Crop advisers and farm contractors need up-to-date colour and near-infrared pictures of whole fields, both taken on the same pass. Walking the rows is too slow and hired aircraft cost too much. They need a small electric fixed-wing mapping drone that one person carries in a car, throws into the air by hand and lands on short grass or stubble. It flies parallel passes by itself in dry weather. Whoever handles it must be able to make the propeller safe, and to see that it is safe. Crews already own chargers for 11.1 V lithium packs.

The maker is a small workshop for model aircraft and instruments. It cannot lay up fibre laminates, and it cannot pay for steel moulding tools for large parts.

| Target or limit | Value |
|---|---|
| Yearly volume | 200 |
| Cost to make, ready to fly | 2,000 euro at most |
| Span | 1.1 m at most |
| Longest piece when packed | 650 mm at most |
| Flying mass with payload | 1.8 kg at most |
| Camera payload | up to 170 g |
| Flight time at cruise | 0.8 h |
| Supply and cruise power | 11.1 V, 75 W |
| Survey speed | 15 m/s |
| Air temperature | up to 40 °C |
| Landings before structural repair | 200 |
| Rigging in the field | one person, one hand tool |

---

**What the field asks**

I size everything at 1.8 kg, or 17.7 N. Four cases cover the structure. A 4 g pull-up puts 35 N on each half wing. A 5 g landing puts 88 N into the belly, the nose or partly the tail. A wing tip may catch stubble with 10 N. The controls must still work in a 25 m/s dive.

**No tail, motor in front**

A normal tailplane wants about two and a half mean chords behind the wing, some 570 mm. With 200 mm of nose that passes the 650 mm limit, so the boom would have to come apart too. I choose a swept flying wing, with sections that lose camber and gain reflex outward so that it trims itself. The span is 970 mm and the area is 2 × (0.0121 + 0.0896 + 0.0095) = 0.22 m². At 15 m/s the lift coefficient is 17.7 / (138 × 0.22) = 0.58.

A pusher propeller would keep the nose clean. But moving 0.12 kg of motor and propeller 450 mm aft sends the 420 g pack about 130 mm forward. Its front end would then reach the tip of the nose, which is 45 mm wide there against the pack's 52. So the motor goes in front, and its blades fold back before landing. One central fin, part of the fuselage, reaches 125 mm above the wing plane and 111 mm below. Tip fins would be the first things broken in a car.

**A wing that comes off**

The span exceeds the packed length, so the wing splits at the fuselage. Spars that follow the sweep would meet at a kink and need an angled joiner. I use a straight, bought 10 × 8 mm carbon tube instead. A rib 125 mm out, where spar and tube cross, hands its load to carbon caps of 6 × 0.8 mm. The 4 g moment is 35.3 N × 0.224 m = 7.9 N m. In the tube, with a section modulus of 58 mm³, that is 136 MPa. Across caps about 24 mm apart it is 330 N, or 69 MPa. Both are modest for carbon, which bears over 500 MPa along its fibres. The bonds between tube, rib and caps are still to be load-tested.

A 10 N tip strike, 455 mm outside the joint, levers on the rear of the root rib and pulls 10 × 455 / 170 = 27 N at the front lug. Two forked lugs on each side slide round captive M3 screws. The guide pin stands 21 mm out of the root, the lugs 17, the locating pin 7 and the plug's contacts 5, so the contacts meet last and already aligned.

**Skins without laminating**

Fibre skins are out, and so are steel moulds. The wing skins are PC-ABS sheet, formed to 0.45 mm and bonded to routed foam. Elevon skins and covers are formed in the same sheets as the wing skins, so four moulds make the whole wing surface. That choice comes from the cost aim. The foam has windows between its ribs to save mass. The fuselage is two formed shells with 1 mm walls. Printed ASA strips lap the seam inside and bring the edges into line.

The loads run in a frame of 2 mm plywood: bulkheads, side frames and trays, laser-cut with tabs and slots so that they square each other without a jig. The motor bearers stand against the front bulkhead and carry a blow on the nose into it. Phenolic laminate replaces plywood in the firewall, the wing's root ribs and the lugs. Small printed parts are drawn to build without supports where they can; the seam strips need them.

**Power and propeller**

At 75 W, 0.8 h takes 60 Wh. A 6,000 mAh pack holds 11.1 × 6 = 66.6 Wh. The 1,000 rpm/V motor gives 0.0095 N m per ampere, so the 22 A of a climb makes 0.21 N m against the 0.2 N m that I allow for the 268 mm propeller at 9,000 rpm. That is 188 W at the shaft. If 60 per cent of it becomes useful, static thrust is near 12 N, two thirds of the weight. The torque is an estimate with a twentieth to spare, so current and thrust must be measured on a stand. The drive is direct, on the motor's own two ball bearings. The controller brakes the motor, and the free blades fold 76 degrees onto the nose.

**Elevons**

Each elevon has 0.0124 m² and a mean chord of 46 mm. At 25 m/s, with 1.2 times the dynamic pressure over all of it, the moment is 460 × 0.0124 × 0.023 = 0.13 N m. The linkage is weakest at 30 degrees up, where the rod's lever is 4.9 mm at the hinge and 6.3 mm at the servo. The servo's continuous 0.35 N m becomes 0.27 N m there, twice the need. A stalled servo (0.6 N m) loads the rod most at full down, where its lever is 5.8 mm: 103 N, and its frame must take that, which a pull test has yet to show. The hinge is a cloth strip under the upper skin. The elevon's front face leans 20 degrees, so at full down it stands parallel to the wing's rear face.

**Camera, heat and wires**

Two lenses 24 mm apart, one for colour and one for near infrared, share one board. The camera hangs on four rubber dampers and comes out through the belly with two screws. Air enters two 20 × 6 mm inlets on the nose, passes motor and speed controller, and leaves past the camera. The 2.5 W data radio sits on a finned aluminium panel in the tail. In flight, at 40 W/m²K over 0.0044 m², it runs 14 K above the air.

The pack feeds a power board under the wing plate, and heavy leads run from there to the speed controller. The radio, receiver, camera, stop button and both wings plug into the autopilot. One eight-pin plug serves each wing. The airspeed sensor gets two silicone hoses from a pitot tube on the right wing. A lit, latching button gates the throttle line, and pulling the battery plug isolates everything.

**Building and opening it**

The frame is built first and fitted with its boards while open. It then goes into the right shell and the left shell closes it. The motor enters through the belly hatch and a 44 × 50 mm hole in the front bulkhead. Its plugs are reached through the deck opening, 50 mm wide and 305 mm long. In the field the wing screws are reached through holes in the battery tray, with the pack out. Magnets hold the hatch.

**Check against the brief**

- Volume: to be tested in the workshop. No part made here needs a steel mould or laminating.
- Cost: not costed. Parts and hours must be added up against the 2,000 euro before release. Shared wing moulds, tabbed plywood and bought carbon serve it.
- Span: met, 970 mm.
- Longest piece: met. The fuselage is 559 mm long, and a half wing is under 580 mm across corners.
- Mass: to be weighed. I began with a design mass of 1,400 g. The parts as chosen add up to an estimated 1,600 g, and to 1,700 g with a full payload.
- Payload: to be tested on the dampers. The mass above includes the full 170 g.
- Flight time and 75 W: the time is missed on four fifths of the charge, and the power is to be tested. The reserve is 6.6 Wh, under two minutes of full climb. With the usual fifth of its charge left in the pack, 53 Wh last only 0.71 h, a miss. So it needs a larger pack, whose room and mass are to be worked out, or its maker's leave to drain it further. The supply is 11.1 V, met.
- Speed: to be tested. At 12 m/s the lift coefficient is already 0.9, near the stall, so the throw relies on the motor. Flying parallel passes by itself is to be tested too, once the autopilot is programmed.
- 40 °C: to be tested, in flight and on the ground. The radio runs hottest while transmitting on the ground: at its full 2.5 W in still air, at about 10 W/m²K, its panel would stand 57 K above the air, at 97 °C, and burn a hand. So the autopilot must hold the radio to a mean 0.5 W on the ground. That gives 0.5 / (10 × 0.0044) = 11 K, or 51 °C, still to be measured, in full sun too, but shortens its range.
- 200 landings: to be tested, and the weakest point. Formed shells are softer than fibre laminate, and the fin hangs 38 mm below the belly, so it touches first. What share of the 88 N it gets, and whether fin, keel and tail bulkhead bear it, must be worked out before release.
- One tool: met, a 2.5 mm key for four screws. Rigging by one person is to be tried.
- Safe propeller: met with the hatch off, where the battery plug can be pulled and seen to be out. Missed with the hatch closed: there it depends on the button's gate and lamp, which are to be tested, and a dead lamp would make a live propeller look safe. So before release the motor supply must get a plug that is pulled and seen from outside. Still to be worked out are its place, clear of the blades, the path of its leads, which carry 27 A at launch, and how the elevons are checked while it is out, as the speed controller also feeds the servos.
- Both bands on one pass: not met yet. The layout provides for it, but the image sensors' pin order and land pattern must be checked against the data sheet before boards are ordered. Then the pictures are to be tested.

The model still lacks the outside plug in the motor supply, the radio's limit on the ground and a pack that lasts 0.8 h with a fifth of its charge left, and it still has the unchecked pin order and land pattern.

design.py (build123d, millimetres) builds the pieces and their assembly, and ends with product, the parts list, where each made piece names the folder of its shop programs. Its other words: bodies: what moves as one, the first standing still; joins: how the copies of a body hold; joints: a tree, each at 0 in the pose drawn; holds_by: the pair that keeps a setting, or hand, or load; loose: taken away before the rest moves; stops: copies that meet at the end of a range; loops: pins that close a linkage; order: each copy with the way it comes from, and how far; show: about six seconds of the product at work; in_place: wound, tied or threaded where it sits; yearly: how many are made in a year; spec: the ratings, loads, sizes and flows of such a product; drives: what moves each axis; tools: tool points with their payload; balances: it walks, flies, swims or balances; harnesses: wires and cables with their ends, holds and runs, cut to length. Part 1 of 3:

FILE: design.py
"""Swept flying-wing mapping drone, upright on its fin: nose +Z, belly -Y, left wing +X."""

from functools import cache
from math import atan2, cos, degrees, hypot, pi, radians, sin, tan

from build123d import *


# ---- Stock
PLY = 2  # frames and trays
LAMINATE = 2
PCB = 1.6
PLAY = 0.2  # of a tab in its slot
SEAM = 0.08  # half the glue line between two mouldings
BOND, BULKHEAD_BOND, KEEL_BOND, SPINE_BOND = 0.15, 0.18, 0.2, 0.4  # glue lines under a shell, in its cross section
WALL = 1
SKIN = 0.45
THROUGH = 60
LEFT, RIGHT, UPPER, LOWER = 1, -1, 1, -1
SIDES = (LEFT, RIGHT)
UP, DOWN = (Align.CENTER, Align.CENTER, Align.MIN), (Align.CENTER, Align.CENTER, Align.MAX)

# ---- Fuselage: z, half width, top, upper and lower end of the flat side, bottom, fullness of deck and of keel
FUSELAGE = [
    (0, 1.3, 125, 2, -52, -110, 0.3, 0.06),
    (40, 7.9, 113, 2, -52, -111, 0.16, 0.06),
    (80, 14.5, 86, 2, -52, -104, 0.12, 0.06),
    (120, 21.1, 49, 2, -51, -92, 0.2, 0.08),
    (160, 27.7, 28.5, 1, -46, -81, 0.48, 0.18),
    (200, 35.8, 28, 0, -33, -75, 0.54, 0.4),
    (240, 42, 29, -2, -22, -73, 0.55, 0.53),
    (290, 45.5, 30, -3, -14, -73, 0.55, 0.6),
    (350, 46, 30, -3, -13, -73, 0.55, 0.62),
    (400, 44, 28, -6, -15, -72, 0.52, 0.61),
    (440, 40.5, 24, -12, -18, -68, 0.48, 0.57),
    (480, 34, 16, -17, -20, -58, 0.44, 0.48),
    (505, 27.5, 8, -19, -20.5, -48.5, 0.42, 0.42),
    (519, 22.5, 2.5, -19.5, -20.5, -42.5, 0.41, 0.41),
]
# The fin is the fuselage's own tail: it reaches 110 below the wing and, for yaw stability, 125 above it
NOSE_Z, THRUST_Y = FUSELAGE[-1][0], -20
HATCH_REAR, HATCH_FRONT, HATCH_Y, HATCH_GAP = 285, 428, -34, 0.8
SILL_Y = HATCH_Y - HATCH_GAP
DECK_HALF, DECK_REAR, DECK_FRONT, DECK_BLOCK = 25, 179, 484, 8  # the service opening over the boards and the motor's plugs
DECK_LAP, GASKET_WIDTH, GASKET_FREE, GASKET = 4, 3, 1, 0.7  # the cover laps the shell and squeezes a foam tape
NOSE_INLET, NOSE_INLET_AT, NOSE_INLET_TURN = (20, 6), (-10.5, 500), 96  # cooling air, on each shoulder of the nose
BUTTON_D, BUTTON_LONG, BUTTON_HEAD, BUTTON_X, BUTTON_Z = 8, 14, (11, 1.5), 12, 166  # on the right shoulder above the rear of the wing
CAMERA_OPENING = [(0, 270.5), (23, 263), (33.5, 243), (22, 216), (0, 206)]

# ---- Frame inside the fuselage
FIREWALL_Z, TAIL_BULKHEAD_Z, FIN_POST_Z = 516, 188, 46
WING_PLATE_Y, AVIONICS_TRAY_Y, BATTERY_TRAY_Y = 3, -10, -22  # upper faces
WING_PLATE_TABS, AVIONICS_TRAY_TABS, BATTERY_TRAY_TABS, TAB = (342, 405), (212, 262), (305, 378), 16
FRAME_LOW, FRAME_HIGH, FRAME_TAB_Y = -17, 17, -12
SHELF_WIDTH, SHELF_END = 28, 465
MAGNET_D, MAGNET_X, MAGNET_Z = 5, 36.5, (316, 396)
FORMER_Z, FORMER_PLAY, TONGUE_X, TONGUE_HIGH, TONGUE_SLACK = (303, 420), 0.3, 37, 5, 6  # set back unequally, so the hatch fits one way only
BEARER_WIDTH, BEARER_TAB, BEARER_TAB_X = 8, 3, (36, 18)
SEAM_LAP, KEEL_LAP, STRIP_RIDGE, STRIP_EDGE, STRIP_REAR = 6, 8, 1.1, 0.8, 20
INSERT_D, INSERT_LONG = 3.5, 4  # heat-set, M2.5
BATTERY, BATTERY_Z, BATTERY_R = (52, 38, 100), 340, 4
STRAP_WIDTH, STRAP, PAD, STOP, STOP_TAB, STOP_TAB_GAP = 20, 1, 3, (52, 18), 10, 42
MOTOR_WAY_Y = -41.5  # the motor goes in and out through the hatch at this height
STOP_REACH = BATTERY[2] / 2 + PAD
BATTERY_Y = BATTERY_TRAY_Y - PLY - BATTERY[1] / 2

# ---- Wing, in its own plane
DIHEDRAL = 3
ROOT, STUB, PANEL_END, TIP_START, HALF_SPAN = 32.5, 46, 424, 448, 485
ROOT_FRONT, ROOT_REAR, FRONT_SWEEP, REAR_SWEEP = 400, 136, 25.5, 18.5
ELEVON_IN, ELEVON_OUT, ELEVON_GAP = 155.5, 427, 3.5
HORN_X, HORN_Z, HINGE_SWEEP = 273.5, 106.5, 21.5
HINGE_GAP, HINGE_BEVEL, ELEVON_UP, ELEVON_DOWN = 1, 20, 30, 20
CLOTH, CLOTH_WIDTH = 0.2, 16
TIP_R, TIP_Z = 10.5, 15.5
SERVO_COVER, SERVO_COVER_AT = 54.5, (-18, 79)  # from the horn: along the hinge, ahead of it
BAY_COVER, BAY_AT = 79.5, (149, 207)
COVER_R, COVER_GAP, LEDGE = 9, 0.4, 3
PITOT_X, PITOT_TIP, PITOT_D, PITOT_LONG = 218, 376, 4, 78
HOLDER_X, HOLDER_DEEP, HOLDER_PROUD = (209.5, 222.5), 8, 1.4

# ---- Inside the wing
CORE_SHORT, WINDOW_R = 8, 4
SPAR_SWEEP, SPAR_FROM, SPAR_TO, CAP_WIDTH, CAP, CAP_NOTCH = 23.7, 30.7, 420, 6, 0.8, 8.2
JOINER_D, JOINER_LONG, JOINER_Y, JOINER_Z = 10, 260, 9, 294
SLEEVE_D, SLEEVE_WALL, SLEEVE_FROM, SLEEVE_LONG, BED_END, BED_R = 11, 0.4, 30.5, 97, 133, 5
CROSSING, SLEEVE_RIB = 125, (3, 36)  # where the spar crosses the joiner, a rib ties both caps to the sleeve
FILLER_X, FILLER_SHORT, FILLER_STEP = (34, 123), 2, 105
WING_SCREW_X, WING_SCREW_Z, TEE_NUT_HIGH = 20, (316, 366), 3
LUG_WIDTH, LUG_HEAD, LUG_END, LUG_FORK, LUG_LEAD, LUG_SEAT_D, LUG_SEAT = 13, 20, 46, 3.3, 0.8, 6.2, 0.6
PEG_D, PEG_FROM, PEG_LONG, PEG_Y, PEG_Z = 3, 23.5, 30, 3, 225
GUIDE_D, GUIDE_FROM, GUIDE_LONG, GUIDE_Y, GUIDE_Z, GUIDE_TIP, GUIDE_CONE = 4, 9.5, 44, 5.5, 383, 1, 4  # it enters first, then lugs, locating pin and plug
PLUG, PLUG_Y, PLUG_Z, PLUG_PITCH, CUP = (8, 22, 8), 5.5, 262, (3.5, 4.5), 2
RIB_END, OPENING_END, OPENING_GAP = 196, 180, 0.8
BAY_FLOOR, SERVO_FLOOR, HOSE_FLOOR, HOSE_WAY, CABLE_WAY = 4, 4.2, 3, 9, 10
SENSOR_AT, BARB_GAP, BARB = (158, 222), 3.6, 6
FRAME_X = ROOT - LAMINATE - PLY

# ---- Elevon linkage, from the hinge axis: y up, z ahead
HORN_PIN, CLEVIS_PIN_D, HORN_HOLE_D, HORN_END, CLEVIS_SLOT = (-8.8, -4.5), 1.5, 1.55, -20, (19, 6)
HORN_BLOCK, HORN_BLOCK_R, GLUE_KEYS = (14, 23), 3, [(-4.5, -12), (-4.5, -16.5)]
SERVO, SERVO_FACE, SERVO_AXIS, SERVO_MID = (30, 10, 30), -8.6, (-6.3, 86.5), -7
SERVO_LUG, SERVO_LUG_X, SERVO_HOLES = 1.5, -14, 36
ARM, ARM_FACE, ARM_HOLE_D, SPLINE_D = 7, 5, 1.83, 5
ROD_D, ROD_BEND, ROD_LEG, ROD_START, ROD_THREAD, CLEVIS_LONG = 1.8, 3.6, 7.6, 12, 12, 21
ROD_LONG = hypot(SERVO_AXIS[0] + ARM - HORN_PIN[0], SERVO_AXIS[1] - HORN_PIN[1])
ROD_SLOPE = degrees(atan2(SERVO_AXIS[0] + ARM - HORN_PIN[0], SERVO_AXIS[1] - HORN_PIN[1]))
PILOT_D, CLEAR_D = 1.8, 2.8  # for 2.2 thread-forming screws

# ---- Propeller with its bought spinner set, from the back of the spinner
SPINNER_GAP, PROP_TURN = 1.2, -7.5
SPINNER_R, SPINNER_WALL, SPINNER_LAND, SPINNER_WAIST, SPINNER_TIP = 20, 0.8, 6, (15.4, 21), (6.7, 39)
WEB_FROM, WEB_TO, WEB_R, INLET_R, VENT_R, VENT_D = 26.5, 28.5, 12, 5.5, 7.5, 5.5
PLATE_RIM, PLATE_SPIGOT, PLATE_HUB, HUB_R, SPIGOT_PLAY, AIR_R, AIR_D = 1.5, 3, 4, 8, 0.04, 13, 7
COLLET_BACK, COLLET_R, COLLET_SHANK, COLLET_END, COLLET_TAPER = -0.5, 4.6, 11.5, 25.5, 0.14
COLLET_THREAD, RELIEF_R, RELIEF, COLLET_BORE, SLIT, SLIT_END, TAPPED = 6, 2.3, 2, 10, 0.8, 8, 9
YOKE_BORE, SHANK_PLAY, YOKE, FORK_X, FORK_OFFSET, FORK_GAP, CHEEK, FORK_DEEP = 8, 0.03, 8, 23.5, 6, 8.2, 1.6, 3.9
FORK_WIDTH, PIN_Z = FORK_GAP + 2 * CHEEK, PLATE_HUB + YOKE / 2
BLADE_ROOT, BLADE_PITCH, BLADE_FOLD = 8, 178, 76
# radius, chord, thickness, height over the pin
BLADE = [(30, 10, 5.5, 5.5), (35, 18, 3.6, 7.5), (45, 23, 2.8, 5.3), (60, 23, 2.3, 3.8), (75, 20.5, 2, 2.3), (90, 17.5, 1.7, 0.6),
         (105, 14, 1.4, -1.5), (120, 9.5, 1.1, -4.1), (130, 5.5, 0.8, -6.2), (134, 2.5, 0.5, -7)]
MOTOR_R, MOTOR_LONG, MOTOR_BASE, SHAFT_D, SHAFT_OUT, LEAD_R = 14, 36, 8, 4, 13.5, 17.5
MOTOR_HOLES = [(8, 0), (-8, 0), (0, 9.5), (0, -9.5)]  # the 16 x 19 motor face
BEARING_D, BEARING_WIDE, BEARING_Z = 9, 4, (-4, -31)  # 684ZZ

# ---- Camera
CAMERA_Z, CAMERA_BOARD, CAMERA_BOARD_Y, LENS_GAP, LENS_Z = 240, (47, 30), -42.4, 24, 238.5
LENS_D, LENS_THREAD, MOUNT_HIGH, LENS_HIGH, LOCK_RING = 15.5, 12, 10, 17, (16.5, 2)  # S-mount, M12 x 0.5
IMAGE_SENSOR, MEZZANINE_PINS = 10, 40  # an iLCC package, and a Hirose DF12 pair
CASE_HALF, CASE_REAR, CASE_FRONT, CASE_CORNER, CASE_FACE = 27, 215, 257, 8, -46
MODULE, MODULE_TONGUE, MODULE_Y, MEZZANINE_Y = (47, 38), 36, -37.8, 9
CAN, CAN_Y, CAMERA_SINK, SINK_FINS, BOARD_PAD = (30, 22, 3), -5, (28, 20, 15), 8, (3, 26, 3.5)
CASE_ROOF, CASE_CHEEK, CASE_SCREW_X, CASE_SCREW_Z = -29, 20, 23, (228, 252)
MOUNT_SCREW_X, MOUNT_SCREW_Z, EAR = 28, 241, (30.5, 9)  # the camera is screwed into its cradle through the belly opening
CRADLE, CRADLE_WALL, BAFFLE_FRONT, BAFFLE = [(32, 280), (32, 218), (27, 194)], 1.2, 213.5, 1
DAMPER_FREE, DAMPER_NECK = 8.4, 5
CAMERA_DAMPERS = [(22, 272), (-22, 272), (23.5, 211), (-23.5, 211)]
CAMERA_LEAD_Z = 274
CRADLE_Y = AVIONICS_TRAY_Y - PLY - DAMPER_FREE

# ---- Tail panel: the heat sink of the data radio
SINK, SINK_AT, SINK_R, SINK_BASE, FIN_HIGH, FIN_GAP, FIN_PITCH, GROOVES = (96, 46), (-25, 108), 8, 1.5, 2, 2, 3, 14
SINK_HOLES, SINK_HOLE_D, SINK_SPOT_D, SINK_OPENING, SINK_BED = (84, 33), 2.4, 8, (70, 34), 0.05

# ---- Avionics
AUTOPILOT, AUTOPILOT_Z, AUTOPILOT_HOLES = (48, 56), 222, (37, 45)
AUTOPILOT_Y = AVIONICS_TRAY_Y + DAMPER_FREE
POWER_BOARD, POWER_BOARD_Z, POWER_HOLES, SPACER, STUD = (50, 36), 408, (43, 29), 5, 6
POWER_BOARD_Y = WING_PLATE_Y - PLY - SPACER
ESC, ESC_Z, ESC_PADS_Z, POLE_GAP = (24, 45, 10), 440, 396, 7.2
RADIO, RADIO_SHIFT = (48, 30, 6), 2
RECEIVER, RECEIVER_Y = (28, 17, 6), -26
GNSS, PATCH, AIRSPEED, AERIAL, AERIAL_Y = (36, 36, 4), (25, 25, 4), (22, 17, 8), (7, 84, 0.8), 30


def front_edge(x):
    return ROOT_FRONT - (max(x, STUB) - STUB) * tan(radians(FRONT_SWEEP))


def rear_edge(x):
    return ROOT_REAR - (x - STUB) * tan(radians(REAR_SWEEP))


def hinge_line(x):
    return HORN_Z - (x - HORN_X) * tan(radians(HINGE_SWEEP))


def spar_line(x):
    return JOINER_Z - (x - CROSSING) * tan(radians(SPAR_SWEEP))


# Wing sections: x, leading edge, trailing edge, thickness, camber, reflex
# Outward the camber fades and the reflex grows, which trims the aircraft for cruise with its elevons at neutral
ROOT_SECTION = (27.5, 5.5, 1)
PANEL = [(x, front_edge(x), rear_edge(x), *section) for x, section in ((ROOT - 4, ROOT_SECTION), (STUB, ROOT_SECTION), (PANEL_END, (19.5, 2.4, 3)))]
BLEND = [PANEL[-1], (436, 213, rear_edge(436), 18.8, 2.3, 2.9), (TIP_START, 205, rear_edge(TIP_START), 17, 2.1, 2.6)]
TIP = [BLEND[-1], (455, 200, 25, 15, 1.8, 2.3), (462, 194.5, 48, 12.5, 1.5, 1.9), (469, 188, 71, 9.7, 1.2, 1.5), (475, 182, 91, 7, 0.9, 1.1),
       (480, 175, 109, 4.3, 0.5, 0.7), (483.5, 166, 126, 1.9, 0.2, 0.3), (HALF_SPAN, 157, 139, 0.4, 0, 0)]

# The shop's foam is three times as dense as a full core's, so the core has windows between its ribs
NOSE_WINDOWS = [(58, 107), (112, 165), (170, 232), (237, 300), (305, 365), (370, 434)]
MAIN_WINDOWS = [(58, 106), (192, 248), (322, 378), (383, 440)]


# ======== Lofted bodies

def fuselage_row(z):
    """The fuselage's sizes at any z, on fair curves through its rows."""
    steps = [b[0] - a[0] for a, b in zip(FUSELAGE, FUSELAGE[1:])]
    rates = [[(v - u) / h for u, v in zip(a, b)] for a, b, h in zip(FUSELAGE, FUSELAGE[1:], steps)]
    slopes = [rates[0], *([2 * p * q / (p + q) if p * q > 0 else 0 for p, q in zip(a, b)] for a, b in zip(rates, rates[1:])), rates[-1]]
    k = sum(z > row[0] for row in FUSELAGE[1:-1])
    h = steps[k]
    t = (z - FUSELAGE[k][0]) / h
    return [(1 + 2 * t) * (1 - t) ** 2 * a + t * (1 - t) ** 2 * h * p + t * t * (3 - 2 * t) * b + t * t * (t - 1) * h * q
            for a, b, p, q in zip(FUSELAGE[k], FUSELAGE[k + 1], slopes[k], slopes[k + 1])]


def half_section(z, out):
    """Five edges from deck to keel, out from the shell's inner face: two conics, the flat side, two conics."""
    _, half, top, high, low, bottom, deck, keel = fuselage_row(z)
    top -= (WALL - out) * (hypot(1, fuselage_row(z + 1)[2] - top) - 1)  # keeps the wall along the fin's swept edge
    quarters = []
    for start, end, full, way in ((high, top - WALL, deck, 1), (low, bottom + WALL, keel, -1)):
        wide, flank = half - WALL, (full ** 6 + 0.35 ** 6) ** (1 / 6)
        side, corner = Vector(wide, start, z), Vector(wide, start + flank * (end - start), z)
        knee, crown = Vector(full * wide, end, z), Vector(0, end, z)
        chine = corner + (knee - corner) * (flank / (flank + full))
        n0, n1, n2 = Vector(1, 0, 0), Vector(abs(knee.Y - corner.Y), way * (wide - knee.X), 0).normalized(), Vector(0, way, 0)
        quarters.append([side + n0 * out, corner + (n0 + n1) * (out / (1 + n0.dot(n1))), chine + n1 * out,
                         knee + (n1 + n2) * (out / (1 + n1.dot(n2))), crown + n2 * out])
    a, b = quarters[0][::-1], quarters[1]
    return [Edge.make_bezier(*a[:3]), Edge.make_bezier(*a[2:]), Edge.make_line(a[-1], b[0]), Edge.make_bezier(*b[:3]), Edge.make_bezier(*b[2:])]


def inside_width(y, z):
    """Half the width that a plate may have inside the shell."""
    points = [edge @ (k / 24) for edge in half_section(z, 0) for k in range(24)]
    a, b = next((a, b) for a, b in zip(points, points[1:]) if a.Y >= y > b.Y)
    return a.X + (b.X - a.X) * (y - a.Y) / (b.Y - a.Y) - BOND


def on_shell(x, z):
    """The point of the left shell's upper half over x, z."""
    points = [edge @ (k / 48) for edge in half_section(z, WALL)[:2] for k in range(48)]
    a, b = next((a, b) for a, b in zip(points, points[1:]) if a.X <= x < b.X)
    return a + (b - a) * ((x - a.X) / (b.X - a.X))


def closed(edges, lip):
    """A chain of edges, shut by three lines that stand off by lip."""
    first, last = edges[0] @ 0, edges[-1] @ 1
    flare = (last - first).normalized() * (0.05 * Vector(lip).length)
    corners = [last, last + lip + flare, first + lip - flare, first]
    return Wire([*edges, *(Edge.make_line(a, b) for a, b in zip(corners, corners[1:]))])


def stations(tail, nose):
    """Closer together toward the nose."""
    return [nose - (nose - tail) * (k / 36) ** 1.3 for k in range(36, -1, -1)]


@cache
def half_body(out):
    """The left half of the fuselage, a little past its ends and its middle."""
    return Solid.make_loft([closed(half_section(z, out), (-3, 0, 0)) for z in stations(-1, NOSE_Z + 1)])


@cache
def cover_body(face, out):
    """Both sides of the belly along the hatch, or of the deck along its cover."""
    rear, front, count = (DECK_REAR - DECK_LAP, DECK_FRONT + DECK_LAP, 24) if face == UPPER else (HATCH_REAR, HATCH_FRONT, 8)
    sections = []
    for k in range(count + 1):
        edges = half_section(rear - 3 + (front - rear + 6) * k / count, out)
        first, second = edges[:2] if face == UPPER else edges[3:]
        points = ([first @ (i / 6) for i in range(6)] + [second @ (i / 6) for i in range(7)])[::-face]
        points += [Vector(-p.X, p.Y, p.Z) for p in points[-2::-1]]
        sections.append(closed([Edge.make_spline(points, parameters=list(range(len(points))))], (0, (out - 14) * face, 0)))
    return Solid.make_loft(sections)


def aerofoil(u, chord, thick, camber, reflex, face):
    """A reflexed section at u squared of its chord: z from the leading edge, and y."""
    s = u * u
    half = 5 * thick * (0.2969 * u - 0.126 * s - 0.3516 * s ** 2 + 0.2843 * s ** 3 - 0.1036 * s ** 4)  # NACA four-digit thickness
    return -chord * s, face * (half + SEAM) + 6.75 * s * (1 - s) * (camber * (1 - s) - reflex * s)


def wing_curve(row, face, out):
    """One face of a wing section, out from the core."""
    x, front, rear, *section = row
    steps, points = [(k / 20) ** 1.2 for k in range(21)], []
    for u in steps:
        z, y = aerofoil(u, front - SKIN - rear, *section, face)
        (z0, y0), (z1, y1) = (aerofoil(u + d, 10, 1, 0, 0, UPPER) for d in (-0.001, 0.001))
        points.append(Vector(x, y, front - SKIN + z) + Vector(0, face * (z0 - z1), max(y1 - y0, 0)).normalized() * out)
    return Edge.make_spline(points, parameters=steps)


def between(a, b):
    return Wire([a, Edge.make_line(a @ 1, b @ 1), b, Edge.make_line(b @ 0, a @ 0)])


def panel_row(x):
    inner, outer = PANEL[1:] if x > STUB else PANEL[:2]
    return [a + (b - a) * (x - inner[0]) / (outer[0] - inner[0]) for a, b in zip(inner, outer)]


def on_core(x, z, face):
    """The point of the core's face over x, z."""
    _, front, rear, *section = panel_row(x)
    chord = front - SKIN - rear
    return Vector(x, aerofoil(((front - SKIN - z) / chord) ** 0.5, chord, *section, face)[1], z)


def wing_loft(section):
    panel, blend, tip = (Solid.make_loft([section(row) for row in rows], ruled=rows is PANEL) for rows in (PANEL, BLEND, TIP))
    return panel.fuse(blend, tip).solid()


@cache
def skin_body(face):
    return wing_loft(lambda row: between(wing_curve(row, face, SKIN), wing_curve(row, face, 0)))


@cache
def core_body():
    return wing_loft(lambda row: between(wing_curve(row, UPPER, 0), wing_curve(row, LOWER, 0)))


def handed(part, side):
    return part if side == LEFT else part.mirror(Plane.YZ)


# ======== Places

def wing_place(side):
    return Rot(0, 0, side * DIHEDRAL)


def level(y):
    """The plane at height y, with x and z as its axes; it faces the belly."""
    return Plane.XZ.offset(-y)


def facing_down(x, y, z):
    return Location((x, y, z), (90, 0, 0))


def facing_up(x, y, z):
    return Location((x, y, z), (-90, 0, 0))


def spanwise(x, y, z, side):
    return Location((side * x, y, z), (0, side * 90, 0))


def along(a, b, side, origin=None):
    """A frame in a wing whose x lies on the line from a to b, with y up and z ahead."""
    flip = lambda p: Vector(side * p.X, p.Y, p.Z)
    way = (flip(b) - flip(a)).normalized() * side
    return Plane(flip(origin or (a + b) / 2), x_dir=way, z_dir=way.cross(Vector(0, 1, 0))).location


def hinge_ends():
    return [on_core(x, hinge_line(x) - HINGE_GAP / 2, UPPER) - (0, CLOTH / 2, 0) for x in (ELEVON_IN, ELEVON_OUT)]


def hinge_frame(side):
    a, b = hinge_ends()
    return along(a, b, side, a + (b - a) * ((HORN_X - a.X) / (b.X - a.X)))


def hinge_place(side):
    return wing_place(side) * hinge_frame(side)


def cloth_place(side):
    ahead, behind = (on_core(HORN_X, HORN_Z + d, UPPER) for d in (5, -5))
    return wing_place(side) * along(*hinge_ends(), side) * Rot(-degrees(atan2(ahead.Y - behind.Y, 10 * cos(radians(HINGE_SWEEP)))), 0, 0)


def cap_ends(face):
    return [on_core(x, spar_line(x), face) - (0, face * (CAP / 2 + 0.3), 0) for x in (SPAR_FROM, SPAR_TO)]


def cap_place(face, side):
    """The right cap is the left one turned over."""
    return wing_place(side) * along(*cap_ends(face), side) * Rot(0, 0, 90 - 90 * side)


def bay_face(side):
    """The left sensor bay opens downward, the right one upward."""
    return LOWER if side == LEFT else UPPER


def servo_place(side):
    """On the servo's output face, x along its shaft; the right servo is the left one turned over."""
    return hinge_place(side) * Pos(side * SERVO_FACE, *SERVO_AXIS) * Rot(0, 0, 90 - 90 * side)


def arm_place(side):
    return servo_place(side) * Rot(90 - 90 * side, 0, 0)


def servo_frame_place(side):
    return hinge_place(side) * facing_down(side * (SERVO_FACE + SERVO_LUG_X), SERVO_AXIS[0] + SERVO[1] / 2, SERVO_AXIS[1] + SERVO_MID)


def rod_place(side):
    return hinge_place(side) * Pos(0, *HORN_PIN) * Rot(-ROD_SLOPE, 0, 0) * Rot(0, 0, 90 - 90 * side)


def rib_place(side, x, thick):
    return wing_place(side) * Plane.YZ.offset(side * (x + thick / 2) - thick / 2).location


def flat_place(side, y, thick):
    """A plate that lies on height y; the right one is the left one turned over."""
    return Pos(0, y + thick / 2, 0) * Rot(0, 0, 90 - 90 * side) * facing_down(0, thick / 2, 0)


def plug_place(side):
    return spanwise(frame_inside(PLUG_Y) + PLY, PLUG_Y, PLUG_Z, side)


def socket_place(side):
    return plug_place(side) * Pos(0, 0, -SEAM) * Rot(0, 180, 0)


def sensor_place(side):
    x, z = SENSOR_AT
    return wing_place(side) * (facing_down(x, BAY_FLOOR - PATCH[2], z) if side == LEFT else facing_up(-x, -BAY_FLOOR, z) * Rot(0, 0, 180))


def tail_place():
    """On the flat right side of the tail: x ahead, z outward."""
    (z0, x0, *_), (z1, x1, *_) = FUSELAGE[0], FUSELAGE[2]
    slope = (x1 - x0) / (z1 - z0)
    return Plane((-x0 - slope * SINK_AT[1], *SINK_AT), x_dir=(-slope, 0, 1), z_dir=(-1, 0, -slope)).offset(SINK_BED).location


def deck_place(z):
    """On the crown of the deck cover, z outward; only the front screw leans."""
    lean = DECK_SLOPE * (z > HATCH_FRONT)
    return Pos(0, fuselage_row(z)[2] + (GASKET + WALL) / cos(radians(lean)), z) * Rot(lean - 90, 0, 0)


def button_place():
    """On the right shell, z outward."""
    at, beside, ahead = (Vector(-p.X, p.Y, p.Z) for p in (on_shell(BUTTON_X + x, BUTTON_Z + z) for x, z in ((0, 0), (0.2, 0), (0, 0.2))))
    return Plane(at, x_dir=ahead - at, z_dir=(beside - at).cross(ahead - at)).location


def stop_place(end):
    """Under the tray at an end of the pack, z away from it."""
    return Pos(0, BATTERY_TRAY_Y - PLY, BATTERY_Z + end * STOP_REACH) * Rot(0, 90 - 90 * end, 0)


def frame_inside(y):
    """Half the width between the side frames, which lean with the wing roots."""
    return FRAME_X / cos(radians(DIHEDRAL)) - y * tan(radians(DIHEDRAL))


def leaning(y, x):
    """A height in the fuselage, as a height in the wing at x."""
    return y / cos(radians(DIHEDRAL)) - x * tan(radians(DIHEDRAL))


def corners(size):
    return [(sx * size[0] / 2, sy * size[1] / 2) for sx in (1, -1) for sy in (1, -1)]


def both_sides(points):
    return [*points, *((-x, y) for x, y in points[::-1] if x)]


DECK_SCREW_Z = (TAIL_BULKHEAD_Z - DECK_BLOCK / 2, HATCH_REAR + DECK_BLOCK / 2, HATCH_FRONT + PLY + DECK_BLOCK / 2)
DECK_SLOPE = degrees(atan2(fuselage_row(DECK_SCREW_Z[2] - 1)[2] - fuselage_row(DECK_SCREW_Z[2] + 1)[2], 2))
HINGE_PLAN = Location((HORN_X, HORN_Z), -HINGE_SWEEP)
MOTOR_PLACE = Pos(0, THRUST_Y, FIREWALL_Z)
PROP_PLACE = Pos(0, THRUST_Y, NOSE_Z + SPINNER_GAP) * Rot(0, 0, PROP_TURN)
BLADE_PLACES = [PROP_PLACE * Rot(0, 0, turn) * Pos(FORK_X, FORK_OFFSET, PIN_Z) for turn in (0, 180)]
PITOT_PLACE = wing_place(RIGHT) * Pos(-PITOT_X, 0, PITOT_TIP)
LENS_PLACES = [facing_down(side * LENS_GAP / 2, CAMERA_BOARD_Y - PCB, LENS_Z) for side in SIDES]
MODULE_PLACE = facing_down(0, MODULE_Y, CAMERA_Z + (MODULE[1] - CAMERA_BOARD[1]) / 2)
ESC_PLACE = facing_up(0, WING_PLATE_Y, ESC_Z)
RADIO_PLACE = tail_place() * Pos(RADIO_SHIFT, 0, 0) * Rot(0, 180, 0)
RECEIVER_PLACE = Location((0, RECEIVER_Y, TAIL_BULKHEAD_Z), (0, 180, 0))
AERIAL_PLACE = Pos(0, AERIAL_Y, FIN_POST_Z + PLY)
AUTOPILOT_DAMPERS = [(x, AUTOPILOT_Z + z) for x, z in corners(AUTOPILOT_HOLES)]
POWER_SCREWS = [(x, POWER_BOARD_Z + z) for x, z in corners(POWER_HOLES)]
WING_SCREWS = [(side * WING_SCREW_X, z) for side in SIDES for z in WING_SCREW_Z]
CASE_SCREWS = [(side * CASE_SCREW_X, z) for side in SIDES for z in CASE_SCREW_Z]
MOUNT_SCREWS = [(side * MOUNT_SCREW_X, MOUNT_SCREW_Z) for side in SIDES]
SINK_PLACE = MODULE_PLACE * Pos(0, CAN_Y, -CAN[2]) * Rot(0, 180, 0)
MAGNETS = [(side * MAGNET_X, z) for side in SIDES for z in MAGNET_Z]
PLUG_PINS = [((k % 4 - 1.5) * PLUG_PITCH[1], (k // 4 - 0.5) * PLUG_PITCH[0]) for k in range(8)]


# ======== Wing

def skin_outline():
    """What stays of a wing skin: root, elevon cut-out and the round end of the tip."""
    root, inner, outer = ROOT + SEAM, ELEVON_IN - ELEVON_GAP, ELEVON_OUT + ELEVON_GAP
    with BuildSketch() as plan:
        with BuildLine():
            heel = RadiusArc((root, rear_edge(root) + 5), (root + 9, rear_edge(root + 9) - 0.3), -9)
            Polyline(heel @ 1, (inner, rear_edge(inner) - 3), (inner, hinge_line(inner)), (outer, hinge_line(outer)), (outer, TIP_Z))
            toe = CenterArc((outer + TIP_R, TIP_Z), TIP_R, 180, 160)
            Polyline(toe @ 1, (HALF_SPAN + 10, 120), (HALF_SPAN + 10, ROOT_FRONT + 10), (root, ROOT_FRONT + 10), heel @ 0)
        make_face()
    return plan.sketch


def core_outline():
    inner, outer, tip = ELEVON_IN - ELEVON_GAP, ELEVON_OUT + ELEVON_GAP, HALF_SPAN - 7
    with BuildSketch() as plan:
        Polygon((ROOT, rear_edge(ROOT) + CORE_SHORT), (inner, rear_edge(inner) + CORE_SHORT), (inner, hinge_line(inner)), (outer, hinge_line(outer)),
                (outer, TIP_Z), (TIP_START - 2, TIP_Z), (tip, 122), (tip, ROOT_FRONT + 10), (ROOT, ROOT_FRONT + 10), align=None)
        fillet(plan.vertices().filter_by(lambda v: abs(v.Y - hinge_line(v.X)) < 0.01), 1.6)
    return plan.sketch


def elevon_outline(behind, short):
    """An elevon's layer. behind: how far it starts aft of the hinge line at each end; short: how far it ends before the trailing edge."""
    ends, slant = (ELEVON_IN, ELEVON_OUT), cos(radians(HINGE_SWEEP))
    with BuildSketch() as plan:
        Polygon(*((x, rear_edge(x) + short) for x in ends), *[(x, hinge_line(x) - d / slant) for x, d in zip(ends, behind)][::-1], align=None)
    return plan.sketch


def horn_slot(play):
    with BuildSketch() as plan:
        SlotOverall(*CLEVIS_SLOT, rotation=90)
        SlotOverall(2 * (1.5 - HORN_END), LAMINATE + play, rotation=90)
    return plan.sketch


def horn_block_notch():
    with BuildSketch() as plan:
        with Locations(HINGE_PLAN):
            RectangleRounded(HORN_BLOCK[0] + PLAY, 2 * (HORN_BLOCK[1] + PLAY) + HINGE_GAP, HORN_BLOCK_R)
    return plan.sketch


def elevon_skin_outline(face):
    groove = [(end.Y - on_core(end.X, end.Z, LOWER).Y + SKIN) * tan(radians(HINGE_BEVEL)) * (face == LOWER) for end in hinge_ends()]
    with BuildSketch() as plan:
        add(elevon_outline([HINGE_GAP + wide for wide in groove], -4))
        if face == LOWER:
            with Locations(HINGE_PLAN):
                add(horn_slot(2 * PLAY), mode=Mode.SUBTRACT)
    return plan.sketch


def servo_cover_outline(grow=0):
    with BuildSketch() as plan:
        with Locations(HINGE_PLAN * Pos(*SERVO_COVER_AT)):
            RectangleRounded(SERVO_COVER + 2 * grow, SERVO_COVER + 2 * grow, COVER_R + grow)
    return plan.sketch


def bay_cover_outline(grow=0):
    with BuildSketch() as plan:
        with Locations(BAY_AT):
            RectangleRounded(BAY_COVER + 2 * grow, BAY_COVER + 2 * grow, COVER_R + grow)
    return plan.sketch


def wing_skin_outline(face, side):
    with BuildSketch() as plan:
        add(skin_outline())
        if face == LOWER:
            add(servo_cover_outline(COVER_GAP), mode=Mode.SUBTRACT)
            with Locations(HINGE_PLAN * Pos(0, 3.5)):
                Ellipse(3.7, 12, mode=Mode.SUBTRACT)  # the clevis comes out here
        if face == bay_face(side):
            add(bay_cover_outline(COVER_GAP), mode=Mode.SUBTRACT)
        if side == RIGHT:
            add(holder_notch(), mode=Mode.SUBTRACT)
    return plan.sketch


def core_windows():
    """Between nose strip, spar web, sleeve bed, ribs and rear spar"""
    behind, ahead = (JOINER_Z + way * (SLEEVE_D / 2 + 4) for way in (-1, 1))
    with BuildSketch() as plan:
        for ends in NOSE_WINDOWS:
            Polygon(*((x, spar_line(x) + 7) for x in ends), *((x, front_edge(x) - 12) for x in ends[::-1]), align=None)
        with Locations((BED_END + 5, ahead)):
            Rectangle(BED_END, THROUGH, align=Align.MAX, mode=Mode.SUBTRACT)
        for ends in MAIN_WINDOWS:
            Polygon(*((x, hinge_line(x) + (11 if x > ELEVON_IN else -25)) for x in ends), *((x, min(spar_line(x) - 7, behind)) for x in ends[::-1]), align=None)
        Polygon((111, 251), (176, 251), (176, spar_line(176) - 7), (131, behind), (111, behind), align=None)
        fillet(plan.vertices(), WINDOW_R)
        with Locations(HINGE_PLAN * Pos(-23, 29)):
            RectangleRounded(54, 38, WINDOW_R)
        with Locations(HINGE_PLAN * Pos(0, 36)):
            SlotOverall(90, 7.6, rotation=90)  # pushrod
        with Locations(HINGE_PLAN * Pos(-2.5, SERVO_AXIS[1])):
            RectangleRounded(13, 22, WINDOW_R)  # servo arm
    return plan.sketch


def rib_slot():
    with BuildSketch() as plan:
        with Locations((CROSSING, JOINER_Z)):
            Rectangle(SLEEVE_RIB[0] + PLAY, SLEEVE_RIB[1])
    return plan.sketch


def holder_notch():
    ends = (HOLDER_X[0] - SEAM, HOLDER_X[1] + SEAM)
    with BuildSketch() as plan:
        Polygon(*((x, front_edge(x) - HOLDER_DEEP - SEAM) for x in ends), *((x, front_edge(x) + 10) for x in ends[::-1]), align=None)
        fillet(plan.vertices(), 1.6)
    return plan.sketch


def patch(x0, x1, z, wide, place=Location()):
    with BuildSketch() as plan:
        with Locations(place * Pos((x0 + x1) / 2, z)):
            RectangleRounded(x1 - x0, wide, min(3.1, wide / 2 - 0.01))
    return plan.sketch


def core_pockets(side):
    """Each pocket's name, outline and floor."""
    flat = lambda y: Plane(wing_place(LEFT).inverse() * level(y).location)
    pockets = [("servo pocket", servo_cover_outline(-LEDGE), level(SERVO_FLOOR)),
               ("sensor bay", bay_cover_outline(-LEDGE), level(BAY_FLOOR) if bay_face(side) == LOWER else level(-BAY_FLOOR).reverse()),
               ("plug pocket", patch(ROOT - 6, 66, PLUG_Z, PLUG[1] + 2), level(9)),
               ("cable way", patch(98, 120, 214, 24), level(BAY_FLOOR)),
               ("cable way", patch(178, 200, 195, CABLE_WAY), level(BAY_FLOOR)),
               ("cable way", patch(-70, -36, SERVO_COVER_AT[1], CABLE_WAY, HINGE_PLAN), level(BAY_FLOOR)),
               ("peg groove", patch(ROOT - 6, 64, PEG_Z, PEG_D + 0.1), flat(PEG_Y + PEG_D / 2)),
               ("guide pin groove", patch(ROOT - 6, GUIDE_FROM + GUIDE_LONG + 2.5, GUIDE_Z, GUIDE_D + 0.1), flat(GUIDE_Y + GUIDE_D / 2)),
               *(("lug pocket", patch(ROOT - 6, LUG_END + 0.5, z, LUG_HEAD + PLAY), flat(WING_PLATE_Y - PLY)) for z in WING_SCREW_Z)]
    for face in (UPPER, LOWER):
        a, b = cap_ends(face)
        line = Location((a.X, a.Z), degrees(atan2(b.Z - a.Z, b.X - a.X)))
        floor = Plane(along(a, b, LEFT) * Pos(0, -face * CAP / 2, 0) * Rot(-90 * face, 0, 0))
        pockets.append(("spar groove", patch(-3.5, (b - a).length + 3.5, 0, CAP_WIDTH + PLAY, line), floor))
    if side == RIGHT:
        pockets += [("hose way", patch(236, front_edge(PITOT_X), 0, HOSE_WAY, Location((PITOT_X, 0), 90)), level(HOSE_FLOOR)),
                    ("hose way", patch(178, 200, SENSOR_AT[1], HOSE_WAY + 3), level(BAY_FLOOR))]
    return pockets


def sleeve_plane():
    """Across the middle of the joiner, in the left wing's own frame."""
    return Plane(wing_place(LEFT).inverse() * Plane((0, JOINER_Y, JOINER_Z), x_dir=(0, 1, 0), z_dir=(1, 0, 0)).location)


def trimmed(body, outline):
    with BuildPart() as piece:
        add(body)
        with BuildSketch(Plane.XZ):
            add(outline)
        extrude(amount=THROUGH, both=True, mode=Mode.INTERSECT)
    return piece.part


def wing_skin(face, side):
    return handed(trimmed(skin_body(face), wing_skin_outline(face, side)), side)


def wing_core(side):
    with BuildPart() as core:
        add(trimmed(core_body(), core_outline()))
        with BuildSketch(Plane.XZ):
            add([core_windows(), rib_slot()])
            if side == RIGHT:
                add(holder_notch())
        extrude(amount=THROUGH, both=True, mode=Mode.SUBTRACT)
        for _, outline, floor in core_pockets(side):
            with BuildPart(mode=Mode.SUBTRACT):
                with BuildSketch(Plane.XZ):
                    add(outline)
                extrude(amount=THROUGH, both=True)
                split(bisect_by=floor)
        with BuildPart(mode=Mode.SUBTRACT) as bed:
            with BuildSketch(sleeve_plane()):
                SlotCenterPoint((-15, 0), (0, 0), SLEEVE_D + 0.1)
            extrude(amount=HALF_SPAN)
            split(bisect_by=Plane.YZ.offset(BED_END), keep=Keep.BOTTOM)
            fillet(bed.faces().sort_by(Axis.X)[-1].edges(), BED_R)
    return handed(core.part, side)


def bevel_plane():
    """The elevon's front face, which leaves the groove under the hinge; its normal points into the groove."""
    return Plane(hinge_frame(LEFT) * Pos(0, 0, -HINGE_GAP / 2 - SEAM) * Rot(HINGE_BEVEL, 0, 0))


@cache
def elevon_core():
    with BuildPart() as core:
        add(trimmed(core_body(), elevon_outline((0, 0), CORE_SHORT) - horn_block_notch()))
        split(bisect_by=bevel_plane(), keep=Keep.BOTTOM)
    return core.part


@cache
def elevon_skin(face):
    return trimmed(skin_body(face), elevon_skin_outline(face))


def make_left_upper_skin():
    return wing_skin(UPPER, LEFT)


def make_right_upper_skin():
    return wing_skin(UPPER, RIGHT)


def make_left_lower_skin():
    return wing_skin(LOWER, LEFT)


def make_right_lower_skin():
    return wing_skin(LOWER, RIGHT)


def make_left_core():
    return wing_core(LEFT)


def make_right_core():
    return wing_core(RIGHT)


def make_left_elevon_core():
    return elevon_core()


def make_right_elevon_core():
    return handed(elevon_core(), RIGHT)


def make_left_elevon_upper_skin():
    return elevon_skin(UPPER)


def make_right_elevon_upper_skin():
    return handed(elevon_skin(UPPER), RIGHT)


def make_left_elevon_lower_skin():
    return elevon_skin(LOWER)


def make_right_elevon_lower_skin():
    return handed(elevon_skin(LOWER), RIGHT)


def make_left_servo_cover():
    return trimmed(skin_body(LOWER), servo_cover_outline())


def make_right_servo_cover():
    return handed(make_left_servo_cover(), RIGHT)


def make_bay_cover():
    return trimmed(skin_body(LOWER), bay_cover_outline())


def make_sensor_cover():  # over the airspeed sensor and its hoses
    return handed(trimmed(skin_body(UPPER), bay_cover_outline()), RIGHT)


def root_profile(row, out, end):
    """A wing section as a sketch in y and z, cut off at z = end."""
    with BuildSketch() as profile:
        add(Plane.YZ.offset(row[0]).to_local_coords(Face(between(wing_curve(row, UPPER, out), wing_curve(row, LOWER, out)))))
        with Locations((0, end)):
            Rectangle(THROUGH, ROOT_FRONT, align=(Align.CENTER, Align.MAX), mode=Mode.SUBTRACT)
    return profile.sketch


def root_holes(x, tube, play):
    """Where joiner, pins, plug and lugs pass a leaning plate whose middle is at x."""
    with BuildSketch() as holes:
        for y, z, d in ((JOINER_Y, JOINER_Z, tube), (PEG_Y, PEG_Z, PEG_D), (GUIDE_Y, GUIDE_Z, GUIDE_D)):
            with Locations((leaning(y, x), z)):
                Circle((d + PLAY) / 2)
        with Locations((leaning(PLUG_Y, x), PLUG_Z)):
            Rectangle(PLUG[0] + PLAY, PLUG[1] + PLAY)
        with Locations(*((leaning(WING_PLATE_Y - PLY - LAMINATE / 2, x), z) for z in WING_SCREW_Z)):
            Rectangle(LAMINATE + play, LUG_WIDTH + play)
    return holes.sketch


def cap_notches(x):
    """Where both spar caps lie in a rib whose middle is at x."""
    with BuildSketch() as notches:
        for face in (UPPER, LOWER):
            a, b = cap_ends(face)
            at = a + (b - a) * ((x - a.X) / (b.X - a.X))
            with Locations((at.Y + face * (2 - SEAM), at.Z)):
                Rectangle(CAP + 4, CAP_NOTCH)
    return notches.sketch


def make_root_rib():
    with BuildPart() as rib:
        with BuildSketch():
            add(root_profile(PANEL[0], SKIN, RIB_END))
            add([root_holes(ROOT - LAMINATE / 2, SLEEVE_D, PLAY), cap_notches(ROOT - LAMINATE / 2)], mode=Mode.SUBTRACT)
            with Locations((4.5, WING_SCREW_Z[1] - 18)):
                Circle(8, mode=Mode.SUBTRACT)
            with Locations((2, PEG_Z + 14)):
                SlotOverall(16, 10, rotation=90, mode=Mode.SUBTRACT)
        extrude(amount=LAMINATE)
    return rib.part


def make_sleeve_rib():
    thick, long = SLEEVE_RIB
    chord = [JOINER_Z + long * k / 4 for k in range(-2, 3)]
    with BuildPart() as rib:
        with BuildSketch():
            with BuildLine():
                upper = Spline(*((on_core(CROSSING, z, UPPER).Y - PLAY, z) for z in chord))
                lower = Spline(*((on_core(CROSSING, z, LOWER).Y + SEAM / 2, z) for z in chord))
                for end in (0, 1):
                    Line(upper @ end, lower @ end)
            make_face()
            with Locations((leaning(JOINER_Y, CROSSING), JOINER_Z)):
                Circle((SLEEVE_D + PLAY) / 2, mode=Mode.SUBTRACT)
            add(cap_notches(CROSSING), mode=Mode.SUBTRACT)
        extrude(amount=thick)
    return rib.part


def sleeve_filler_blank():
    """Drawn in x and y of the fuselage; its outer end steps over the lower spar cap."""
    inner, outer = FILLER_X
    skin = lambda x: (wing_place(LEFT) * Pos(on_core(x, JOINER_Z - SLEEVE_D / 2, LOWER))).position.Y + SEAM
    top, step = JOINER_Y - FILLER_SHORT, CAP + 0.4
    with BuildPart() as blank:
        with BuildSketch():
            Polygon((inner, skin(inner)), (FILLER_STEP, skin(FILLER_STEP)), (FILLER_STEP, skin(FILLER_STEP) + step), (outer, skin(outer) + step),
                    (outer, top), (inner, top), align=None)
        extrude(amount=SLEEVE_D)
    return blank.part


def make_sleeve_filler():  # shuts the sleeve's bed between sleeve and lower skin
    with BuildPart() as filler:
        add(sleeve_filler_blank())
        with BuildSketch(Plane.YZ):
            with Locations((JOINER_Y, SLEEVE_D / 2)):
                Circle(SLEEVE_D / 2 + 0.05)
        extrude(amount=BED_END, mode=Mode.SUBTRACT)
    return filler.part


def wing_lug_blank():
    tip, shoulder = -LUG_WIDTH / 2, ROOT + PLAY - WING_SCREW_X
    with BuildPart() as blank:
        with BuildSketch() as plan:
            with Locations((tip, 0)):
                Rectangle(shoulder - tip, LUG_WIDTH, align=(Align.MIN, Align.CENTER))
            chamfer(plan.vertices().group_by(Axis.X)[0], 1.5)
            add(patch(shoulder, LUG_END - WING_SCREW_X, 0, LUG_HEAD))
            SlotCenterPoint((tip, 0), (0, 0), LUG_FORK, mode=Mode.SUBTRACT)
            Polygon((tip, -LUG_FORK / 2 - 1), (tip + 4, 0), (tip, LUG_FORK / 2 + 1), align=None, mode=Mode.SUBTRACT)
            with Locations(((shoulder + LUG_END - WING_SCREW_X) / 2, 0)):
                Circle(3, mode=Mode.SUBTRACT)  # glue key
        extrude(amount=LAMINATE)
    return blank.part


def make_wing_lug():
    """Its head is bonded in behind the root rib. Its fork slides round a loosened screw, whose head then locks it in the seat"""
    with BuildPart() as lug:
        add(wing_lug_blank())
        with Locations((0, 0, LAMINATE)):
            Cylinder(LUG_SEAT_D / 2, LUG_SEAT, align=DOWN, mode=Mode.SUBTRACT)
        with BuildSketch(Plane.XZ):
            with Locations((-LUG_WIDTH / 2, 0)):
                RegularPolygon(LUG_LEAD, 4)  # lead-in under the wing plate
        extrude(amount=LUG_WIDTH, both=True, mode=Mode.SUBTRACT)
    return lug.part


def make_guide_pin():
    with BuildPart() as pin:
        with BuildSketch(Plane.XZ):
            Polygon((0, 0), (GUIDE_TIP / 2, 0), (GUIDE_D / 2, GUIDE_CONE), (GUIDE_D / 2, GUIDE_LONG), (0, GUIDE_LONG), align=None)
        revolve(axis=Axis.Z)
    return pin.part


def tube(outside, bore, length):
    with BuildPart() as piece:
        with BuildSketch():
            Circle(outside / 2)
            Circle(bore / 2, mode=Mode.SUBTRACT)
        extrude(amount=length)
    return piece.part


def make_joiner_sleeve():
    return tube(SLEEVE_D, SLEEVE_D - 2 * SLEEVE_WALL, SLEEVE_LONG)


def make_joiner():
    with BuildPart() as joiner:
        Cylinder(JOINER_D / 2, JOINER_LONG)
        chamfer(joiner.edges().filter_by(GeomType.CIRCLE), 0.5)
        Hole(JOINER_D / 2 - 1)
    return joiner.part


def make_spar_cap():
    """Its root end is mitred to lie flush in the root rib."""
    a, b = cap_ends(LOWER)
    with BuildPart() as cap:
        with BuildSketch(Plane.XZ):
            Trapezoid(round((b - a).length) + 2, CAP_WIDTH, 90, 90 - SPAR_SWEEP, rotation=180)
        extrude(amount=CAP / 2, both=True)
    return cap.part


def make_hinge_strip():
    a, b = hinge_ends()
    with BuildPart() as strip:
        with BuildSketch():
            Rectangle(round((b - a).length) - 8, CLOTH_WIDTH)
        extrude(amount=CLOTH)
    return strip.part


def make_pitot_holder():
    """Its origin is where the tube's axis meets the right leading edge."""
    nose = front_edge(PITOT_X)
    high, low = (on_core(PITOT_X, nose - HOLDER_DEEP, face).Y + face * HOLDER_PROUD for face in (UPPER, LOWER))
    with BuildPart() as holder:
        for x in (HOLDER_X[0] - 1, HOLDER_X[1] + 1):
            with BuildSketch(Plane.YZ.offset(PITOT_X - x).shift_origin((PITOT_X - x, 0, front_edge(x) - nose))):
                with BuildLine():
                    Bezier((high, -HOLDER_DEEP - 1), (0.7 * high, HOLDER_PROUD), (0, HOLDER_PROUD))
                    Bezier((0, HOLDER_PROUD), (0.7 * low, HOLDER_PROUD), (low, -HOLDER_DEEP - 1))
                    Line((low, -HOLDER_DEEP - 1), (high, -HOLDER_DEEP - 1))
                make_face()
        loft()
        with BuildSketch(Plane.XZ) as plan:
            Polygon(*((PITOT_X - x, front_edge(x) - nose - HOLDER_DEEP) for x in HOLDER_X[::-1]), *((PITOT_X - x, 15) for x in HOLDER_X), align=None)
            fillet(plan.vertices(), 1.6)
        extrude(amount=THROUGH, both=True, mode=Mode.INTERSECT)
        with Locations((0, 0, -HOLDER_DEEP - 3)):
            Box(HOSE_WAY - PLAY, 2 * HOSE_FLOOR, 12)  # tang in the core
        Hole(PITOT_D / 2 + 0.05)
    return holder.part

def make_pitot_tube():
    with BuildPart() as pitot:
        Cylinder(PITOT_D / 2, PITOT_LONG, align=DOWN)
        fillet(pitot.edges().sort_by(Axis.Z)[-1], 1)
        with Locations((0, 0, -PITOT_LONG)):
            Box(BARB_GAP + 3.4, PITOT_D, 3, align=UP)
            with GridLocations(BARB_GAP, 0, 2, 1):
                Cylinder(1, BARB, align=DOWN)
        Hole(0.7, 30)
        with Locations((0, 0, -12)):
            Cylinder(0.3, PITOT_D, rotation=(0, 90, 0), mode=Mode.SUBTRACT)  # static ports
    return pitot.part


# ======== Elevon drive

def at_horn(z, face):
    """A glue line inside the elevon's skin, in y and z from the hinge axis."""
    at = (hinge_frame(LEFT) * Pos(0, 0, z)).position
    return on_core(at.X, at.Z, face).Y - at.Y - face * 1.5 * SEAM, z


def make_horn():
    """Drawn in y and z from the hinge axis."""
    y, z = HORN_PIN
    with BuildPart() as horn:
        with BuildSketch():
            Polygon((-1.2, -2.5), (y, z + 2.2), (y - 2.4, z - 0.5), (y + 0.6, HORN_END), at_horn(HORN_END, UPPER), at_horn(-CLOTH_WIDTH / 2, UPPER), align=None)
            with Locations(HORN_PIN):
                Circle(2.5)
                Circle(HORN_HOLE_D / 2, mode=Mode.SUBTRACT)
            with Locations(*GLUE_KEYS):
                Circle(1.1, mode=Mode.SUBTRACT)
        extrude(amount=LAMINATE)
    return horn.part


def make_horn_block():
    """The horn's hard point, bonded to both skins of the elevon"""
    wide, long = HORN_BLOCK
    bevel = -HINGE_GAP + at_horn(0, LOWER)[0] * tan(radians(HINGE_BEVEL))
    with BuildPart() as block:
        with BuildSketch(Plane.YZ):
            Polygon(at_horn(-HINGE_GAP, UPPER), at_horn(bevel, LOWER), at_horn(-long, LOWER), at_horn(-long, UPPER), align=None)
        extrude(amount=wide / 2 - SEAM, both=True)
        chamfer(block.edges().group_by(Axis.Z)[0].filter_by(Axis.Y), 2)
        with BuildSketch(Plane.XZ):
            add(horn_slot(PLAY))
        extrude(amount=THROUGH, both=True, mode=Mode.SUBTRACT)
    return block.part


def make_pushrod():
    """From the clevis pin along z; its far end is bent into the servo arm."""
    with BuildPart() as rod:
        with BuildLine(Plane.XZ):
            run = Line((0, ROD_START), (0, ROD_LONG - ROD_BEND))
            bend = JernArc(run @ 1, run % 1, ROD_BEND, 90)
            Line(bend @ 1, (-ROD_LEG, ROD_LONG))
        with BuildSketch(Plane.XY.offset(ROD_START)):
            Circle(ROD_D / 2)
        sweep()
        with Locations((0, 0, ROD_START)):
            Cylinder(1, ROD_THREAD, align=UP)  # rolled M2
    return rod.part


def make_clevis():
    with BuildPart() as clevis:
        with BuildSketch(Plane.YZ):
            Circle(2.1)
            Polygon((2.1, 0), (1.5, ROD_START + 2), (-1.5, ROD_START + 2), (-2.1, 0), align=None)
            Circle(CLEVIS_PIN_D / 2, mode=Mode.SUBTRACT)
        extrude(amount=LAMINATE / 2 + 0.8, both=True)
        Box(LAMINATE + PLAY, 6, 2 * ROD_START + 2, mode=Mode.SUBTRACT)
        with Locations((0, 0, ROD_START + 1)):
            Cylinder(1.6, CLEVIS_LONG - ROD_START - 1, align=UP)
            Cylinder(1, CLEVIS_LONG, align=UP, mode=Mode.SUBTRACT)
    return clevis.part


def spline_section():
    with BuildSketch() as teeth:
        Polygon(*(Vector(SPLINE_D / 2 - 0.25 * (k % 2), 0).rotate(Axis.Z, k * 7.2) for k in range(50)), align=None)  # 25 teeth
    return teeth.sketch


def make_servo_case():
    with BuildPart() as case:
        with Locations((-SERVO[0] / 2, 0, SERVO_MID)):
            Box(*SERVO)
        fillet(case.edges().filter_by(Axis.X), 1)
        with BuildSketch(Plane.XZ):
            with Locations((SERVO_LUG_X, SERVO_MID)):
                SlotCenterToCenter(SERVO_HOLES, 6, rotation=90)
                with GridLocations(0, SERVO_HOLES, 1, 2):
                    Circle(1.2, mode=Mode.SUBTRACT)
        extrude(amount=SERVO_LUG / 2, both=True)
        Cylinder(3.05, 12, rotation=(0, 90, 0), mode=Mode.SUBTRACT)
    return case.part


def make_servo_output():
    with BuildPart() as output:
        with BuildSketch(Plane.YZ):
            Circle(3)
        extrude(amount=-5.9)
        with BuildSketch(Plane.YZ):
            add(spline_section())
        extrude(amount=ARM_FACE - 1.5)
        with BuildSketch(Plane.YZ.offset(-2)):
            Circle(1)
        extrude(amount=ARM_FACE + 2, mode=Mode.SUBTRACT)
    return output.part


def make_servo_arm():
    with BuildPart() as arm:
        with BuildSketch(Plane.YZ.offset(ARM_FACE)):
            Circle(3.8)
        extrude(amount=0.5 - ARM_FACE)
        with BuildSketch(Plane.YZ.offset(ARM_FACE)):
            SlotCenterPoint((ARM / 2, 0), (ARM, 0), 5)
        extrude(amount=-2)
        with BuildSketch(Plane.YZ):
            add(spline_section())
        extrude(amount=ARM_FACE - 1.5, mode=Mode.SUBTRACT)
        with BuildSketch(Plane.YZ):
            Circle(1.1)
            with Locations((ARM, 0)):
                Circle(ARM_HOLE_D / 2)
        extrude(amount=ARM_FACE, mode=Mode.SUBTRACT)
    return arm.part


def make_servo_frame():
    """It lies on the pocket's floor."""
    base, cheek = 1.2, 6.4
    with BuildPart() as frame:
        with BuildSketch():
            RectangleRounded(24, SERVO[2] + PLAY + 2 * cheek, 4)
            RectangleRounded(14, 20, 3, mode=Mode.SUBTRACT)
        extrude(amount=-base)
        with BuildSketch():
            with GridLocations(0, SERVO[2] + PLAY + cheek, 1, 2):
                RectangleRounded(14, cheek - PLAY, 1.5)
        extrude(amount=(SERVO[1] - SERVO_LUG) / 2)
        chamfer(frame.edges().group_by(Axis.Z)[-1], 0.4)
        with GridLocations(0, SERVO_HOLES, 1, 2):
            Hole(PILOT_D / 2)
    return frame.part


# ======== Fuselage

def wing_opening():
    with BuildSketch() as opening:
        with Locations(((ROOT + STUB) / 2 * sin(radians(DIHEDRAL)), 0)):
            add(root_profile(PANEL[1], SKIN + OPENING_GAP, OPENING_END))
    return opening.sketch


def side_openings(side):
    """What is routed out of a shell from its side, in y and z."""
    with BuildSketch() as openings:
        add(wing_opening())
        with Locations((HATCH_Y, HATCH_REAR)):
            Rectangle(THROUGH, HATCH_FRONT - HATCH_REAR, align=(Align.MAX, Align.MIN))
        with Locations(NOSE_INLET_AT):
            SlotOverall(*NOSE_INLET, rotation=NOSE_INLET_TURN)
        if side == RIGHT:
            with Locations(SINK_AT):
                RectangleRounded(*SINK_OPENING[::-1], 2)
            for x, y in corners(SINK_HOLES):
                at = (tail_place() * Pos(x, y, -WALL / 2)).position
                with Locations((at.Y, at.Z)):
                    Circle(1.6)
    return openings.sketch


def camera_opening():
    with BuildSketch() as opening:
        with BuildLine():
            Spline(*both_sides(CAMERA_OPENING)[::-1], periodic=True)
        make_face()
    return opening.sketch


def deck_opening():
    with BuildPart() as opening:
        with Locations((0, 0, DECK_REAR)):
            Box(2 * DECK_HALF, THROUGH, DECK_FRONT - DECK_REAR, align=(Align.CENTER, Align.MIN, Align.MIN))
    return opening.part


@cache
def shell_moulding():
    with BuildPart() as shell:
        add(half_body(WALL))
        with Locations((SEAM, 0, 0)):
            Box(THROUGH, 300, NOSE_Z, align=(Align.MIN, Align.CENTER, Align.MIN), mode=Mode.INTERSECT)
        add(half_body(0), mode=Mode.SUBTRACT)
        with BuildSketch(level(HATCH_Y)):
            add(camera_opening())
        extrude(amount=THROUGH, mode=Mode.SUBTRACT)
        add(deck_opening(), mode=Mode.SUBTRACT)
    return shell.part


def fuselage_shell(side):
    with BuildPart() as shell:
        add(shell_moulding())
        with BuildSketch(Plane.YZ):
            add(side_openings(side))
        extrude(amount=THROUGH, both=True, mode=Mode.SUBTRACT)
    return handed(shell.part, side)


def make_left_shell():
    return fuselage_shell(LEFT)


def make_right_shell():
    with BuildPart() as shell:
        add(fuselage_shell(RIGHT))
        with Locations(button_place()):
            Hole((BUTTON_D + PLAY) / 2, 3)
    return shell.part


def strip_flank(face, z, lap, bond):
    """Points along a seam strip's left face, from its blunt ridge outward."""
    edges = half_section(z, -bond)
    quarter = Wire(edges[:2] if face == UPPER else edges[3:])
    ridge = quarter.param_at_point(quarter.intersect(Plane.YZ.offset(STRIP_RIDGE / 2))[0])
    return [quarter @ (ridge + face * lap / quarter.length * k / 6) for k in range(7)]


def seam_strip(face, rear, front, lap, bond=BOND):
    """Bonded behind the seam, it laps each shell by lap and brings their edges into line"""
    count, sections = round((front - rear) / 8), []
    for k in range(count + 1):
        left = strip_flank(face, rear + (front - rear) * k / count, lap, bond)
        right = [Vector(-p.X, p.Y, p.Z) for p in left[::-1]]
        flanks = [Edge.make_spline(points, parameters=list(range(len(points)))) for points in (right, left)]
        sections.append(closed([flanks[0], Edge.make_line(right[-1], left[0]), flanks[1]], (0, -face * STRIP_EDGE, 0)))
    return Solid.make_loft(sections)


def make_keel():
    return seam_strip(LOWER, STRIP_REAR, TAIL_BULKHEAD_Z, KEEL_LAP, KEEL_BOND)


def make_fin_spine():
    return seam_strip(UPPER, STRIP_REAR, DECK_REAR, SEAM_LAP, SPINE_BOND)


def make_chin_strip():
    return seam_strip(LOWER, HATCH_FRONT + PLY, FIREWALL_Z, SEAM_LAP)


def make_crown_strip():
    return seam_strip(UPPER, DECK_FRONT, FIREWALL_Z, SEAM_LAP)


def make_hatch():
    with BuildPart() as hatch:
        add(cover_body(LOWER, WALL))
        with Locations((0, SILL_Y, HATCH_REAR + HATCH_GAP)):
            Box(2 * THROUGH, THROUGH, HATCH_FRONT - HATCH_REAR - 2 * HATCH_GAP, align=(Align.CENTER, Align.MAX, Align.MIN), mode=Mode.INTERSECT)
        add(cover_body(LOWER, 0), mode=Mode.SUBTRACT)
    return hatch.part
